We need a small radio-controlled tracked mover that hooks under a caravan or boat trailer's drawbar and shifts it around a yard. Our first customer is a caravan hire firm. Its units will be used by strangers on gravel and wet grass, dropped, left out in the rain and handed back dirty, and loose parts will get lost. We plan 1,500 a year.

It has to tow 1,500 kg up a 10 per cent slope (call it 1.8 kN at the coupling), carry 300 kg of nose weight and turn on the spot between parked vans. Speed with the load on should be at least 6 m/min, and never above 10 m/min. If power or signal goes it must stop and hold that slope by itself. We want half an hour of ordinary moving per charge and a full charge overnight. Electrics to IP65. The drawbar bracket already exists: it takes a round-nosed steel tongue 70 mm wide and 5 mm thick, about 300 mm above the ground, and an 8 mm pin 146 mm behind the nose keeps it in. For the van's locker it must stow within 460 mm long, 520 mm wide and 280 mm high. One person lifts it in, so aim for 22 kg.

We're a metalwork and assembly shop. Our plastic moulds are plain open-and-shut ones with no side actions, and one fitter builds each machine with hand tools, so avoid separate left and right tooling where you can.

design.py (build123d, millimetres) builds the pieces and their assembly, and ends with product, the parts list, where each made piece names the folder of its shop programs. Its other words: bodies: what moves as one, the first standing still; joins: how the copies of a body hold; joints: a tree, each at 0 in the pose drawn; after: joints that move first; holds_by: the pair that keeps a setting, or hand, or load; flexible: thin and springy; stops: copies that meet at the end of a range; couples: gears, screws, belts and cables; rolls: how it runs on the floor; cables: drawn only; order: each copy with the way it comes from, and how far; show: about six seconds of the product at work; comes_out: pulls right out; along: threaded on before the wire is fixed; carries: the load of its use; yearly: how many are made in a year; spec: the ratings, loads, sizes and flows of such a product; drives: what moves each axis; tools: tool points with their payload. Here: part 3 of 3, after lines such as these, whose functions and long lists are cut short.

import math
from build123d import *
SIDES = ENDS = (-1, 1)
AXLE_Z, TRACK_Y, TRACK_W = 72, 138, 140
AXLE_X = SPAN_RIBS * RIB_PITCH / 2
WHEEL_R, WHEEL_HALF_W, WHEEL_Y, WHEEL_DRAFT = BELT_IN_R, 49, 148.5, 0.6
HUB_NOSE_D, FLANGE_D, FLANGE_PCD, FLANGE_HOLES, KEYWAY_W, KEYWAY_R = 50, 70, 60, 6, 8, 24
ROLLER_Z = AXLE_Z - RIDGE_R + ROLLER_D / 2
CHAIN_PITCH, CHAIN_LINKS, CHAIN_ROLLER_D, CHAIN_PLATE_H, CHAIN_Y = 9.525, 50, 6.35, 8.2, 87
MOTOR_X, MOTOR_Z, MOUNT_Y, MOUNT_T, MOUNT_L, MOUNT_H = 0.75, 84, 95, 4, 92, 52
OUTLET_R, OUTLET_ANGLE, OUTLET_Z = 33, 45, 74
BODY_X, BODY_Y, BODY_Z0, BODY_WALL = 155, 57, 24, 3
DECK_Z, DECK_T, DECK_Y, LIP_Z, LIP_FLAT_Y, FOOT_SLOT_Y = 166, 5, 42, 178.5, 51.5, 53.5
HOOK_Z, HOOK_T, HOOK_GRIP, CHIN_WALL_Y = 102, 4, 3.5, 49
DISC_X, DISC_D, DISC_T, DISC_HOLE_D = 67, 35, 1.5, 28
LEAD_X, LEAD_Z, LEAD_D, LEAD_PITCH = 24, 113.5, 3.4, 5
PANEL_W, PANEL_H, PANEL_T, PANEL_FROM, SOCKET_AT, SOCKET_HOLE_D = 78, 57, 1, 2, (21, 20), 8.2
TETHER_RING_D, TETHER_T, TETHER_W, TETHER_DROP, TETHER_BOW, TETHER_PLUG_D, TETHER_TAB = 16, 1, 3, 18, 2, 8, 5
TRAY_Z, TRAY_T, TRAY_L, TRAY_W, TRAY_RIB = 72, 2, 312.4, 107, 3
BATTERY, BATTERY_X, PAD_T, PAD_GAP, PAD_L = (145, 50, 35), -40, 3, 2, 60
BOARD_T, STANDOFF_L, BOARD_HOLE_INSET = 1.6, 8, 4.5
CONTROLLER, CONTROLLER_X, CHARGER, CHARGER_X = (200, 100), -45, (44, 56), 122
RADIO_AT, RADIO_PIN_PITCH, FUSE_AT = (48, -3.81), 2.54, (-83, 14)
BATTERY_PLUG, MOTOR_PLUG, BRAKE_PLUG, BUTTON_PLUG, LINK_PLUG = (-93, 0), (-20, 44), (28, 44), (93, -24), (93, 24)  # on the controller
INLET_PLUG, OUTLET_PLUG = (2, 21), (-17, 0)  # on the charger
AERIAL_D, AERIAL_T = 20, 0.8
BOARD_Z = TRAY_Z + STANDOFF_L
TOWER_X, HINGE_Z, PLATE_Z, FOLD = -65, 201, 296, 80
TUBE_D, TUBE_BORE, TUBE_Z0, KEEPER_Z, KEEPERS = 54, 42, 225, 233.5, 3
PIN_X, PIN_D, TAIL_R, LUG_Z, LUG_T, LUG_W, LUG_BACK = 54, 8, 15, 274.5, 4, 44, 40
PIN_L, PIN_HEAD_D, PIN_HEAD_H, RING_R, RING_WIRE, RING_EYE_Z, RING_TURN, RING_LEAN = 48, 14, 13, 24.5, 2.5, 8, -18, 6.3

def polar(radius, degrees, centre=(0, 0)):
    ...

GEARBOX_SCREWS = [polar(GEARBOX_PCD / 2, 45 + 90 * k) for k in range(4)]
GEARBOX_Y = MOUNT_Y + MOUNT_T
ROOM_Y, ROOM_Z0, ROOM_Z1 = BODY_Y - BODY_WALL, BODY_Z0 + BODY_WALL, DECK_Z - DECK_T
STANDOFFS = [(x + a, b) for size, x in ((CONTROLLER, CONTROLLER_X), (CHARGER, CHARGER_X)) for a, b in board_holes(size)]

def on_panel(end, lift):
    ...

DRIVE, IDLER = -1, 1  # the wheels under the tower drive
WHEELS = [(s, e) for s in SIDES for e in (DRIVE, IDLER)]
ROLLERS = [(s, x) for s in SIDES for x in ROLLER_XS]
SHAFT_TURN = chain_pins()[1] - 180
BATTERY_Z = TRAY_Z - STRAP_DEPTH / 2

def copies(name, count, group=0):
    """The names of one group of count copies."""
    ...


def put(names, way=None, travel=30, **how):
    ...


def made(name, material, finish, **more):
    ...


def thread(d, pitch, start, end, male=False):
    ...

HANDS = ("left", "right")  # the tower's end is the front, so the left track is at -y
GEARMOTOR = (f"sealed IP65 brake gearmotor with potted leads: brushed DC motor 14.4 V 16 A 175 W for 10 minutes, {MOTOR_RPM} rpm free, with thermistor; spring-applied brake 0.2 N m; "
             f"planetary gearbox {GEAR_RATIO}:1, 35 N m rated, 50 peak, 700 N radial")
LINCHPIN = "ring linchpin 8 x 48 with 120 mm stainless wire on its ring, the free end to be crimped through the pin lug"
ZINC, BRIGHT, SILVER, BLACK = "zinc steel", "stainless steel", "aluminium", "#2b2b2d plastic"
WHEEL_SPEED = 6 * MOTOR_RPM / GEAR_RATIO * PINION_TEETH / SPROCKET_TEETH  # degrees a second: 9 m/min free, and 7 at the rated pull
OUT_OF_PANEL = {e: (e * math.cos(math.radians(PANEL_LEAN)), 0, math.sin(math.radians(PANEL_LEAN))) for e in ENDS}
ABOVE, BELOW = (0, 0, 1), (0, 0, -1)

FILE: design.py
def wheel_steps(w):
    """One wheel, built on its hub."""
    side, end = WHEELS[w]
    out, back = (0, side, 0), (0, -side, 0)
    halves, inner, outer = copies("Wheel half", 2, w), copies("Bearing inner ring", 2, w), copies("Bearing outer ring", 2, w)
    inserts = [{"group": f"wheel half {2 * w + k + 1}", "steps": [put(halves[k]), put(copies("Wheel insert", 2, 2 * w + k), way, 50)]} for k, way in enumerate((back, out))]
    steps = [put(f"Hub-{w + 1}"), put([inner[1], outer[1]], back), put(f"Axle-{w + 1}", out, 150), put([inner[0], outer[0]], out),
             put(f"@wheel half {2 * w + 2}", out, 120), put(f"Hub circlip-{w + 1}", out, 70), put(f"@wheel half {2 * w + 1}", out, 70),
             put(copies("Wheel screw", 2, 2 * w), out, 80), put(copies("Wheel screw", 2, 2 * w + 1), back, 80)]
    if end == DRIVE:
        steps += [put(f"Wheel sprocket-{w // 2 + 1}", back), put(copies("Sprocket screw", FLANGE_HOLES, w // 2), back, 40)]
    return [*inserts, {"group": f"wheel {w + 1}", "steps": steps + [put(f"Shim-{2 * w + 1}", out), put(f"Shim-{2 * w + 2}", back)]}]


def drive_steps(k):
    """Gearmotor, endless chain and drive wheel are put together in the open, on a jig, and go into the frame as one."""
    side, n = SIDES[k], k + 1
    out, back = (0, side, 0), (0, -side, 0)
    radial = lambda angle: (polar(1, SHAFT_TURN + angle)[0], 0, polar(1, SHAFT_TURN + angle)[1])
    mount = [put(f"Motor mount-{n}"), put(copies("Mount post", 2, k), back), put(copies("Post screw", 2, k), out)]
    pinion = [put(f"Motor sprocket-{n}"), put(f"Set screw-{n}", radial(-90 * side), 15)]
    motor = [put([f"Gearmotor-{n}", f"Gearmotor shaft-{n}"]), *[put(key, radial(a), 10) for key, a in zip(copies("Key", 2, k), (0, 180))],
             put(f"@mount {n}", back), put(copies("Gearbox screw", 4, k), back), put(f"@pinion {n}", back)]
    support = [put(f"Bearing plate-{n}"), put([f"Shaft bearing {race} ring-{n}" for race in ("inner", "outer")], out)]
    drive = [put(f"@motor {n}"), put(f"@wheel {2 * k + 1}", (DRIVE, 0, 0)), put(f"Chain-{n}", in_place="wound"), put(f"@support {n}", back), put(f"Chain guard-{n}", back)]
    return [{"group": f"{name} {n}", "steps": steps} for name, steps in (("mount", mount), ("pinion", pinion), ("motor", motor), ("support", support), ("drive", drive))]


def section_steps(k):
    """One crawler section, ready to hook onto the chassis."""
    side, n = SIDES[k], k + 1
    out, back, wheels = (0, side, 0), (0, -side, 0), (2 * k, 2 * k + 1)
    outer_clips, inner_clips = ([f"Axle circlip-{2 * w + first}" for w in wheels] for first in (1, 2))
    section = [put(f"Track frame-{n}"), put(f"@drive {n}", (DRIVE, 0, 0), 150), put(copies("Mount screw", 2, k), back), put(f"Lead grommet-{2 * k + 2}", back),
               put(copies("Belt guide", 2, 2 * k + 1), back), put(copies("Guide screw", 4, 2 * k + 1), back),
               put(copies("Inner bar", 2, k), back), put(f"@wheel {2 * k + 2}", out, 170), put(copies("Eccentric", 2, k), out, 150),
               put(copies("Axle bar", 2, k), out), put(copies("Cam washer", 2, k), out), put(copies("Clamp bolt", 2, k), out, 160), put(outer_clips, out), put(inner_clips, back)]
    return [*[step for w in wheels for step in wheel_steps(w)], *drive_steps(k), {"group": f"{HANDS[k]} section", "steps": section},
            *[{"group": f"roller {r}", "steps": [put(f"Roller sleeve-{r}"), put(f"Roller-{r}", out, 110)]} for r in range(3 * k + 1, 3 * k + 4)],
            {"group": f"track {n}", "steps": [put(f"Cord ply-{n}"), put(f"Track-{n}", out)]}]


def mounting_steps(k):
    """The section is offered up from the side, its plugs are passed through the wall, and it is lifted into its rail. The track goes on with both eccentrics turned in, and is then tensioned."""
    side, n = SIDES[k], k + 1
    out, back = (0, side, 0), (0, -side, 0)
    return [put(f"Nut strip-{n}", (1, 0, 0), 240), put(f"@{HANDS[k]} section", path=[[0, 0, -HOOK_GRIP - 0.5], [0, side * 60, 0]]), put(f"Lead grommet-{2 * k + 1}", back, 15),
            *[put(f"@roller {r}", BELOW) for r in range(3 * k + 1, 3 * k + 4)], put(copies("Frame washer", 3, k), out), put(copies("Frame bolt", 3, k), out, 160),
            put(f"@track {n}", out, 160), put(copies("Belt guide", 2, 2 * k), out), put(copies("Guide screw", 4, 2 * k), out)]


def cap_steps(k):
    end, n = ENDS[k], k + 1
    out = OUT_OF_PANEL[end]
    fitting = [put("Socket cap-1", out), put("Charge socket-1", out)] if end > 0 else [put("Button-1", out)]
    return [{"group": f"cap {n}", "steps": [put(f"End cap-{n}"), put(f"End panel-{n}", out), *fitting, put(f"Panel nut-{n}", [-v for v in out])]},
            put(f"Cap gasket-{n}", (end, 0, 0)), put(f"@cap {n}", (end, 0, 0), 60), put(copies("Cap screw", 4, k), (end, 0, 0), 50)]


def lead(d, colour, *points):
    """A cable on the chassis, through (x, y, z) and the way it runs there."""
    return {"d": d, "finish": f"{colour} rubber", "through": [["chassis", list(at), list(way)] for at, way in points]}


BOARD_TOP = BOARD_Z + BOARD_T
AHEAD, ASTERN = (-1, 0, 0), (1, 0, 0)


def motor_lead(side, k):
    """From a plug on the controller, through both grommets, to the gearmotor's outlet: the four-core lead of brake and thermistor, then the motor's two of 2.5 mm2."""
    offset, out = (k - 1) * LEAD_PITCH, (0, side, 0)
    plug_x, plug_y = CONTROLLER_X + (BRAKE_PLUG[0], MOTOR_PLUG[0] + 2.5, MOTOR_PLUG[0] - 2.5)[k], side * MOTOR_PLUG[1]
    x, run_y = LEAD_X + offset, side * (ROOM_Y - 18 - offset)
    end_x, end_z = polar(offset, OUTLET_ANGLE - 90, polar(OUTLET_R, OUTLET_ANGLE, (MOTOR_X, MOTOR_Z)))
    return lead(LEAD_D, ("grey", "red", "black")[k], ((plug_x, plug_y, BOARD_TOP), ABOVE), ((plug_x, plug_y, LEAD_Z - 20), ABOVE), ((plug_x + 18, run_y, LEAD_Z), ASTERN), ((x - 16 - offset, run_y, LEAD_Z), ASTERN),
                *[((x, side * y, LEAD_Z), out) for y in (ROOM_Y - 2, GEARBOX_Y + 5)], ((end_x, side * (GEARBOX_Y + OUTLET_Z), end_z), out))


def battery_lead(pole):
    """4 mm2, from the pack round the end of the tray to the XT60 plug."""
    y, plug_x = pole * 3.6, CONTROLLER_X + BATTERY_PLUG[0]
    return lead(4, "red" if pole > 0 else "black", ((BATTERY_X - BATTERY[0] / 2, y, BATTERY_Z + 4), AHEAD), ((-BODY_X + 2, y, BATTERY_Z + 4), AHEAD), ((plug_x - 34, y, TRAY_Z + 4), ABOVE),
                ((plug_x - 34, y, 104), ABOVE), ((plug_x - 17, y, 121), ASTERN), ((plug_x, y, 104), BELOW), ((plug_x, y, BOARD_TOP), BELOW))


def signal_lead(start, way, plug, over):
    """0.5 mm2 cores in one sheath, down onto an XH plug."""
    heading = math.copysign(1, plug[0] - start[0])
    rise = [((start[0], start[1], over - 16), ABOVE), ((start[0] + heading * 16, start[1], over), (heading, 0, 0))] if way == ABOVE else []
    return lead(3, "grey", (start, way), *rise, ((plug[0] - heading * 16, plug[1], over), (heading, 0, 0)), ((*plug, over - 16), BELOW), ((*plug, BOARD_TOP), BELOW))


def behind_panel(end, depth):
    return tuple(on_panel(end, -depth).position), tuple(-v for v in OUT_OF_PANEL[end])


product = {
    "name": "Camper Trolley tracked caravan mover",
    "yearly": 1500,
    "pieces": {
        **made("Chassis", "aluminium 6063-T6", SILVER),
        **made("Deck disc", "ASA", BLACK),
        **made("End cap", "ASA", BLACK),
        **made("Cap gasket", "rubber EPDM", "black rubber"),
        **made("Lead grommet", "rubber EPDM", "black rubber"),
        **made("End panel", "aluminium 5052-H32", SILVER),
        **made("Socket cap", "TPE", "black rubber"),
        **made("Tray", "aluminium 5052-H32", SILVER),
        **made("Controller board", "FR4", "green plastic"),
        **made("Charger board", "FR4", "green plastic"),
        **made("Battery pad", "foam", "dark grey plastic"),
        **made("Battery strap", "aluminium 5052-H32", SILVER),
        **made("Track frame", "aluminium 6063-T6", SILVER),
        **made("Nut strip", "mild steel S235", ZINC),
        **made("Roller", "acetal (POM)", "#d9d9d6 plastic"),
        **made("Roller sleeve", "stainless steel 304", BRIGHT),
        **made("Axle bar", "structural steel S355", ZINC),
        **made("Inner bar", "structural steel S355", ZINC),
        **made("Eccentric", "aluminium 6063-T6", SILVER),
        **made("Cam washer", "structural steel S355", ZINC),
        **made("Axle", "steel C45", "blackened steel"),
        **made("Hub", "aluminium 6061-T6", SILVER),
        **made("Wheel half", "PA6", "white plastic"),
        **made("Wheel sprocket", "steel C45", ZINC),
        **made("Chain guard", "PA6", "white plastic"),
        **made("Bearing plate", "aluminium 5052-H32", SILVER),
        **made("Motor sprocket", "steel C45", ZINC),
        **made("Motor mount", "structural steel S355", ZINC),
        **made("Mount post", "aluminium 6061-T6", SILVER),
        **made("Track", "rubber NR", "black rubber"),
        **made("Belt guide", "stainless steel 304", BRIGHT),
        **made("Side cover", "ASA", BLACK),
        **made("Foot plate", "stainless steel 304", BRIGHT),
        **made("Foot pin", "stainless steel 303", BRIGHT),
        **made("Tower bracket", "stainless steel 304", BRIGHT),
        **made("Hinge cup", "stainless steel 303", BRIGHT),
        **made("Post", "structural steel S355", "grey paint"),
        **made("Cross tube", "stainless steel 303", BRIGHT),
        **made("Hinge bush", "acetal (POM)", "black plastic"),
        **made("Swivel tube", "structural steel S355", ZINC),
        **made("Coupling plate", "structural steel S355", ZINC),
        **made("Pin lug", "structural steel S355", ZINC),
        "Gearmotor": {"bought": GEARMOTOR, "material": "steel", "finish": ZINC, "grams": 1280, "threads": [thread(5, 0.8, (x, y, 0), (x, y, 10)) for x, y in GEARBOX_SCREWS]},
        "Gearmotor shaft": {"bought": GEARMOTOR, "material": "steel", "finish": "steel", "grams": 100},
        "Chain": {"bought": f"roller chain ISO 606 06B-1, nickel-plated, {CHAIN_LINKS} links, riveted endless", "material": "steel", "finish": "steel", "grams": 195},
        "Cord ply": {"bought": "rubberised aramid cord fabric 0.6 x 137, 150 N/mm, wound endless", "material": "fabric", "finish": "black rubber", "grams": 85},
        "Key": {"bought": "parallel key DIN 6885 B 6x6x14", "material": "steel", "finish": "steel", "grams": 4},
        "Bearing inner ring": {"bought": "BEARING 6004"},
        "Bearing outer ring": {"bought": "BEARING 6004"},
        "Shaft bearing inner ring": {"bought": "BEARING 6902"},
        "Shaft bearing outer ring": {"bought": "BEARING 6902"},
        "Shim": {"bought": "shim ring DIN 988 20x26x1", "material": "steel", "finish": "steel", "grams": 2},
        "Axle circlip": {"bought": "circlip DIN 471 20x1.2", "material": "spring steel", "finish": "blackened steel", "grams": 1.3, "flexible": True},
        "Hub circlip": {"bought": "circlip DIN 471 54x2", "material": "spring steel", "finish": "blackened steel", "grams": 11, "flexible": True},
        "Thrust washer": {"bought": "thrust washer 22x38x1.5, PTFE on bronze", "material": "bronze", "finish": "bronze", "grams": 9},
        "Hinge bolt": {"bought": "hexagon bolt with plain shank ISO 4014 M12x110 10.9, zinc flake coated", "material": "steel", "finish": ZINC, "grams": 113, "threads": [thread(12, 1.75, (0, 0, -80), (0, 0, -110), True)]},
        "Linchpin": {"bought": LINCHPIN, "material": "steel", "finish": "brass", "grams": 35},
        "Linchpin ring": {"bought": LINCHPIN, "material": "spring steel", "finish": "brass", "grams": 8, "flexible": True},
        "Aerial": {"bought": "self-adhesive 2.4 GHz patch antenna 20 mm with U.FL lead", "material": "copper", "finish": "black plastic", "grams": 1},
        "Battery": {"bought": "lithium battery pack 14.8 V 5000 mAh 4S, 50 A, with protection board and thermistor", "material": "plastic", "finish": "#2456a8 plastic", "grams": 520},
        "Radio module": {"bought": "2.4 GHz receiver module nRF24L01+ 3.3 V with U.FL socket", "material": "plastic", "finish": "black plastic", "grams": 3},
        "Charge socket": {"bought": "sealed DC panel socket 5.5 x 2.1, M8, 24 V 2 A", "material": "plastic", "finish": "black plastic", "grams": 3, "threads": [thread(8, 1, (0, 0, 0), (0, 0, -8), True)]},
        "Button": {"bought": "sealed latching push button M8 with LED, 24 V 1 A", "material": "stainless steel", "finish": BRIGHT, "grams": 4, "threads": [thread(8, 1, (0, 0, 0), (0, 0, -9), True)]},
        **{name: {"bought": standard, **({"finish": BRIGHT} if name in ("Cap screw", "Cover screw", "Foot screw", "Keeper screw", "Keeper washer", "Hinge nut") else {})} for name, standard in {
            "Cap screw": "ISO4762 M4x16", "Cover screw": "ISO4762 M4x16", "Guide screw": "ISO4762 M4x8", "Strap screw": "ISO4762 M4x6", "Wheel screw": "ISO4762 M4x50", "Post screw": "ISO10642 M6x12",
            "Gearbox screw": "ISO10642 M5x12", "Mount screw": "ISO10642 M6x16", "Board screw": "ISO7045 M3x6", "Foot screw": "ISO7380 M4x25", "Keeper screw": "ISO7380 M6x10",
            "Frame bolt": "ISO4017 M6x150", "Clamp bolt": "ISO4017 M8x150", "Sprocket screw": "ISO4762 M5x14", "Set screw": "ISO4026 M5x6", "Hinge nut": "ISO7040 M12", "Panel nut": "ISO4035 M8x1",
            "Frame washer": "ISO7089 M6", "Keeper washer": "ISO7089 M6", "Wheel insert": "INSERT M4x8", "Standoff": "STANDOFF M3x8", "Clinch nut": "CLINCH M4"}.items()},
    },
    "bodies": {
        "chassis": ["Chassis-1"],
        **{f"{HANDS[w // 2]} {'drive wheel' if end == DRIVE else 'idler'}": [
            f"Hub-{w + 1}", f"Hub circlip-{w + 1}", *copies("Bearing outer ring", 2, w), *copies("Wheel half", 2, w), *copies("Wheel insert", 4, w), *copies("Wheel screw", 4, w),
            *([f"Wheel sprocket-{w // 2 + 1}", f"Chain guard-{w // 2 + 1}", *copies("Sprocket screw", FLANGE_HOLES, w // 2)] if end == DRIVE else [])] for w, (_, end) in enumerate(WHEELS)},
        **{f"{hand} gearbox output": [f"{name}-{k + 1}" for name in ("Gearmotor shaft", "Motor sprocket", "Set screw", "Shaft bearing inner ring")] + copies("Key", 2, k) for k, hand in enumerate(HANDS)},
        **{f"{HANDS[r // 3]} roller {r % 3 + 1}": [f"Roller-{r + 1}"] for r in range(len(ROLLERS))},
        "tower": ["Post-1", "Cross tube-1", *copies("Hinge bush", 2), "Thrust washer-1"],
        "tower head": ["Swivel tube-1", "Coupling plate-1", "Pin lug-1", *copies("Keeper screw", KEEPERS), *copies("Keeper washer", KEEPERS)],
        "linchpin": ["Linchpin-1"],
        "linchpin ring": ["Linchpin ring-1"],
    },
    "joins": [
        ["Tower bracket-1", "Foot plate-1", "weld"],  # TIG, along both open edges
        ["Coupling plate-1", "Swivel tube-1", "weld"], ["Pin lug-1", "Swivel tube-1", "weld"],  # MAG fillets
        *[[f"Track-{n}", f"Cord ply-{n}", "overmould"] for n in (1, 2)],  # laid up in the raw rubber and cured with it
        *[[f"Chain guard-{k + 1}", f"Hub-{2 * k + 1}", "snap"] for k in range(2)],
        ["Cross tube-1", "Post-1", "press"], *[[bush, "Cross tube-1", "press"] for bush in copies("Hinge bush", 2)],
        ["Deck disc-1", "Chassis-1", "glue"], ["Aerial-1", "Deck disc-1", "glue"], *[[f"End panel-{n}", f"End cap-{n}", "glue"] for n in (1, 2)],
        *[[name, "Tray-1", "press"] for name in copies("Standoff", len(STANDOFFS)) + copies("Clinch nut", 2)],  # self-clinching: the sheet flows into an undercut
        ["Radio module-1", "Controller board-1", "solder"], ["Battery pad-1", "Tray-1", "glue"], ["Battery pad-2", "Battery strap-1", "glue"],
        *[[f"Shaft bearing {race} ring-{n}", f"{seat}-{n}", "press"] for race, seat in (("inner", "Gearmotor shaft"), ("outer", "Bearing plate")) for n in (1, 2)],
        *[[name, f"Wheel half-{h + 1}", "press"] for h in range(8) for name in copies("Wheel insert", 2, h)],  # knurled, and melted in with a hot tip
        *[[f"Bearing {race} ring-{n + 1}", f"{seat}-{n // 2 + 1}", "press"] for race, seat in (("inner", "Axle"), ("outer", "Hub")) for n in range(8)],
    ],
    "joints": [
        *[{"name": (name := f"{HANDS[w // 2]} {'drive wheel' if end == DRIVE else 'idler'}"), "type": "hinge", "on": "chassis", "moves": name, "at": [end * AXLE_X, side * TRACK_Y, AXLE_Z], "axis": [0, -1, 0]} for w, (side, end) in enumerate(WHEELS)],
        *[{"name": f"{hand} gearbox output", "type": "hinge", "on": "chassis", "moves": f"{hand} gearbox output", "at": [MOTOR_X, side * MOUNT_Y, MOTOR_Z], "axis": [0, -1, 0]} for side, hand in zip(SIDES, HANDS)],
        *[{"name": (name := f"{HANDS[r // 3]} roller {r % 3 + 1}"), "type": "hinge", "on": "chassis", "moves": name, "at": [x, side * WHEEL_Y, ROLLER_Z], "axis": [0, -1, 0]} for r, (side, x) in enumerate(ROLLERS)],
        # The hinge nut is set to 1 kN, which gives 5 N m of friction against 1 N m from the folded tower's weight; under load the drawbar's bracket holds the plate level.
        {"name": "tower hinge", "type": "hinge", "on": "chassis", "moves": "tower", "at": [TOWER_X, 0, HINGE_Z], "axis": [1, 0, 0], "range": [-FOLD, FOLD], "holds_by": ["Hinge bush-1", "Tower bracket-1"]},
        {"name": "tower swivel", "type": "hinge", "on": "tower", "moves": "tower head", "at": [TOWER_X, 0, KEEPER_Z], "axis": [0, 0, 1]},
        {"name": "linchpin", "type": "slide", "on": "tower head", "moves": "linchpin", "at": [TOWER_X + PIN_X, 0, PLATE_Z], "axis": [0, 0, 1], "range": [0, PIN_L + 2], "comes_out": True, "after": {"linchpin ring": 110}, "holds_by": "hand"},
        {"name": "linchpin ring", "type": "hinge", "on": "linchpin", "moves": "linchpin ring", "at": [TOWER_X + PIN_X, 0, PLATE_Z + RING_EYE_Z], "axis": [*polar(1, RING_TURN - 90), 0], "range": [0, 110], "holds_by": ["Linchpin ring-1", "Linchpin-1"]},
    ],
    "stops": [{"joint": "tower hinge", "at": FOLD, "between": ["Swivel tube-1", "Foot screw-1"]}, {"joint": "tower hinge", "at": -FOLD, "between": ["Swivel tube-1", "Foot screw-2"]}],
    "couples": [
        *[{"follows": f"{hand} gearbox output", "drive": f"{hand} drive wheel", "between": [f"Motor sprocket-{k + 1}", f"Wheel sprocket-{k + 1}"], "belt": f"Chain-{k + 1}"} for k, hand in enumerate(HANDS)],
        *[{"follows": f"{hand} idler", "drive": f"{hand} drive wheel", "between": [f"Wheel half-{4 * k + 3}", f"Wheel half-{4 * k + 1}"], "belt": f"Track-{k + 1}"} for k, hand in enumerate(HANDS)],
        *[{"follows": f"{hand} roller {r + 1}", "drive": f"{hand} drive wheel", "between": [f"Roller-{3 * k + r + 1}", f"Wheel half-{4 * k + 1}"], "belt": f"Track-{k + 1}"} for k, hand in enumerate(HANDS) for r in range(3)],
    ],
    # 1500 kg on a 10 % slope pull 1760 N, and the mover and its tracks 220 more: 54 N m at each drive wheel. At 16 A the gearbox gives 33 N m, which is 58 through the 15:28 chain; the limit of 23 A gives 85.
    # The brakes close whenever they have no current, and hold 75 N m at each wheel against the 41 of that slope.
    "drives": [{"joint": f"{hand} drive wheel", "by": [f"Gearmotor-{k + 1}", f"Gearmotor shaft-{k + 1}"], "rated": 58, "peak": 85, "speed": int(WHEEL_SPEED), "brake": True} for k, hand in enumerate(HANDS)],

    "rolls": {"along": [-1, 0, 0], "wheels": [[f"{HANDS[w // 2]} {'drive wheel' if end == DRIVE else 'idler'}", f"Wheel half-{2 * w + 1}"] for w, (_, end) in enumerate(WHEELS)]},
    "tools": [{"on": "Coupling plate-1", "at": [TOWER_X, 0, PLATE_Z], "payload_kg": 300}],
    "carries": [{"on": ["Coupling plate-1"], "newtons": 2950}],
    # Rails: the pack gives 14.8 V, 10 A mean, 32 A at the rated pull and 46 A peak, through an XT60 plug, a 40 A fuse and the main relay to the bridges. A 3 A fuse at the plug feeds the button and the charge lead.
    # Behind the button lie the relay's coil, both brakes and the regulator (3.3 V, 50 mA), 0.6 A in all. The inlet takes 16.8 V, 1 A.
    # Left and right motor: each on a MOSFET H bridge, by an XT30 plug and two 2.5 mm2 leads; 16 A rated, and held to 23 A by a shunt in its own lead and to 14.4 V by the bridge's duty. There are no encoders.
    # Brake (0.2 A) and thermistor of each motor: a switch and an input on the controller, by a four-core lead. A hot motor is slowed and then stopped.
    # Button and its LED: on the controller, by a four-core lead. It latches, and is main switch and stop: out, it drops the relay and both brakes, and nothing draws on the pack.
    # The handset's stop key, a lost signal, the tilt sensor on the controller or more than 17.5 V on the bridges make the controller do the same; after any stop the mover stands until the handset starts it anew.
    # Charge socket: two cores to the charger board, which passes the charge on to the controller by a four-core lead. Radio: on the controller, with its aerial under the deck disc.
    # Each lead has a loop of slack, so that the tray can be drawn out and a cap lifted off before they are unplugged; they are drawn by the shortest way
    "cables": [
        *[motor_lead(side, k) for side in SIDES for k in range(3)], battery_lead(1), battery_lead(-1),
        signal_lead(*behind_panel(-1, 15 - PANEL_T), (CONTROLLER_X + BUTTON_PLUG[0], BUTTON_PLUG[1]), 122),
        signal_lead(*behind_panel(1, 13 - PANEL_T - TETHER_T), (CHARGER_X + INLET_PLUG[0], INLET_PLUG[1]), 112),
        signal_lead((CHARGER_X + OUTLET_PLUG[0], OUTLET_PLUG[1], BOARD_TOP), ABOVE, (CONTROLLER_X + LINK_PLUG[0], LINK_PLUG[1]), 104),
        lead(1.2, "black", ((CONTROLLER_X + RADIO_AT[0] + 24, 0, BOARD_TOP + 9.7), ABOVE), ((DISC_X, 0, DECK_Z - AERIAL_T), ABOVE)),
    ],
    # All screws in metal threads go in with medium thread locker; the hinge nut locks itself.
    "order": [
        {"group": "foot", "steps": [put("Foot plate-1"), put("Tower bracket-1", ABOVE)]},
        {"group": "head", "steps": [put("Swivel tube-1"), put("Coupling plate-1", ABOVE), put("Pin lug-1", (1, 0, 0))]},
        {"group": "post", "steps": [put("Post-1"), put("Cross tube-1", (1, 0, 0), 50), put("Hinge bush-1", (-1, 0, 0)), put("Hinge bush-2", (1, 0, 0))]},
        {"group": "strap", "steps": [put("Battery strap-1"), put("Battery pad-2", ABOVE, 50)]},
        {"group": "controller", "steps": [put("Controller board-1"), put("Radio module-1", ABOVE)]},
        {"group": "electrics", "steps": [put("Tray-1"), put(copies("Standoff", len(STANDOFFS)), BELOW), put(copies("Clinch nut", 2), ABOVE), put("Battery pad-1", BELOW), put("Battery-1", BELOW), put("@strap", BELOW, 50),
                                         put(copies("Strap screw", 2), BELOW), put("@controller", ABOVE), put("Charger board-1", ABOVE), put(copies("Board screw", len(STANDOFFS)), ABOVE)]},
        *section_steps(0), *section_steps(1),
        {"group": "disc", "steps": [put("Deck disc-1"), put("Aerial-1", BELOW)]},
        put("Chassis-1"), put("@disc", ABOVE),
        put("@foot", (-1, 0, 0), 150), put(copies("Foot pin", 2), ABOVE), put(copies("Foot screw", 2), ABOVE),
        *mounting_steps(0), *mounting_steps(1),
        put("@electrics", (1, 0, 0), 320), *cap_steps(0), *cap_steps(1),
        put("@post", ABOVE, 60), put("Hinge cup-1", (-1, 0, 0)), put("Hinge cup-2", (1, 0, 0)), put("Hinge bolt-1", (1, 0, 0), 120), put("Hinge nut-1", (-1, 0, 0)),
        put("Thrust washer-1", ABOVE), put("@head", ABOVE, 80), *[put(f"Keeper {kind}-{k + 1}", (*polar(1, k * 360 / KEEPERS), 0), 15) for k in range(KEEPERS) for kind in ("washer", "screw")],
        put(["Linchpin-1", "Linchpin ring-1"], ABOVE, 60),
        *[step for k, side in enumerate(SIDES) for step in (put(f"Side cover-{k + 1}", (0, side, 0)), put(copies("Cover screw", 4, k), (0, side, 0)))],
    ],
    "show": [
        {"move": {"tower hinge": FOLD}, "seconds": 1},
        {"move": {"tower hinge": 0}, "seconds": 1},
        {"move": {"roll": 300}, "seconds": 2},
        {"move": {"tower swivel": 90}, "seconds": 1},
        {"move": {"roll": 0, "tower swivel": 0}, "seconds": 2},
    ],
    # The full pull is for the tower's end facing uphill, where the nose weight holds the mover down (610 against 533 N m); it turns under the drawbar to stand so. The other way round it gives 770 N, for level ground.
    "spec": {"size": [410, 460, None], "grams": 22000, "volts": 14.8, "watts": 150, "run_hours": 0.5, "ip": 65, "loads": [{"on": "Coupling plate-1", "newtons": 1800, "way": [1, 0, 0]}, {"joint": "left drive wheel", "newton_metres": 58}]},
}
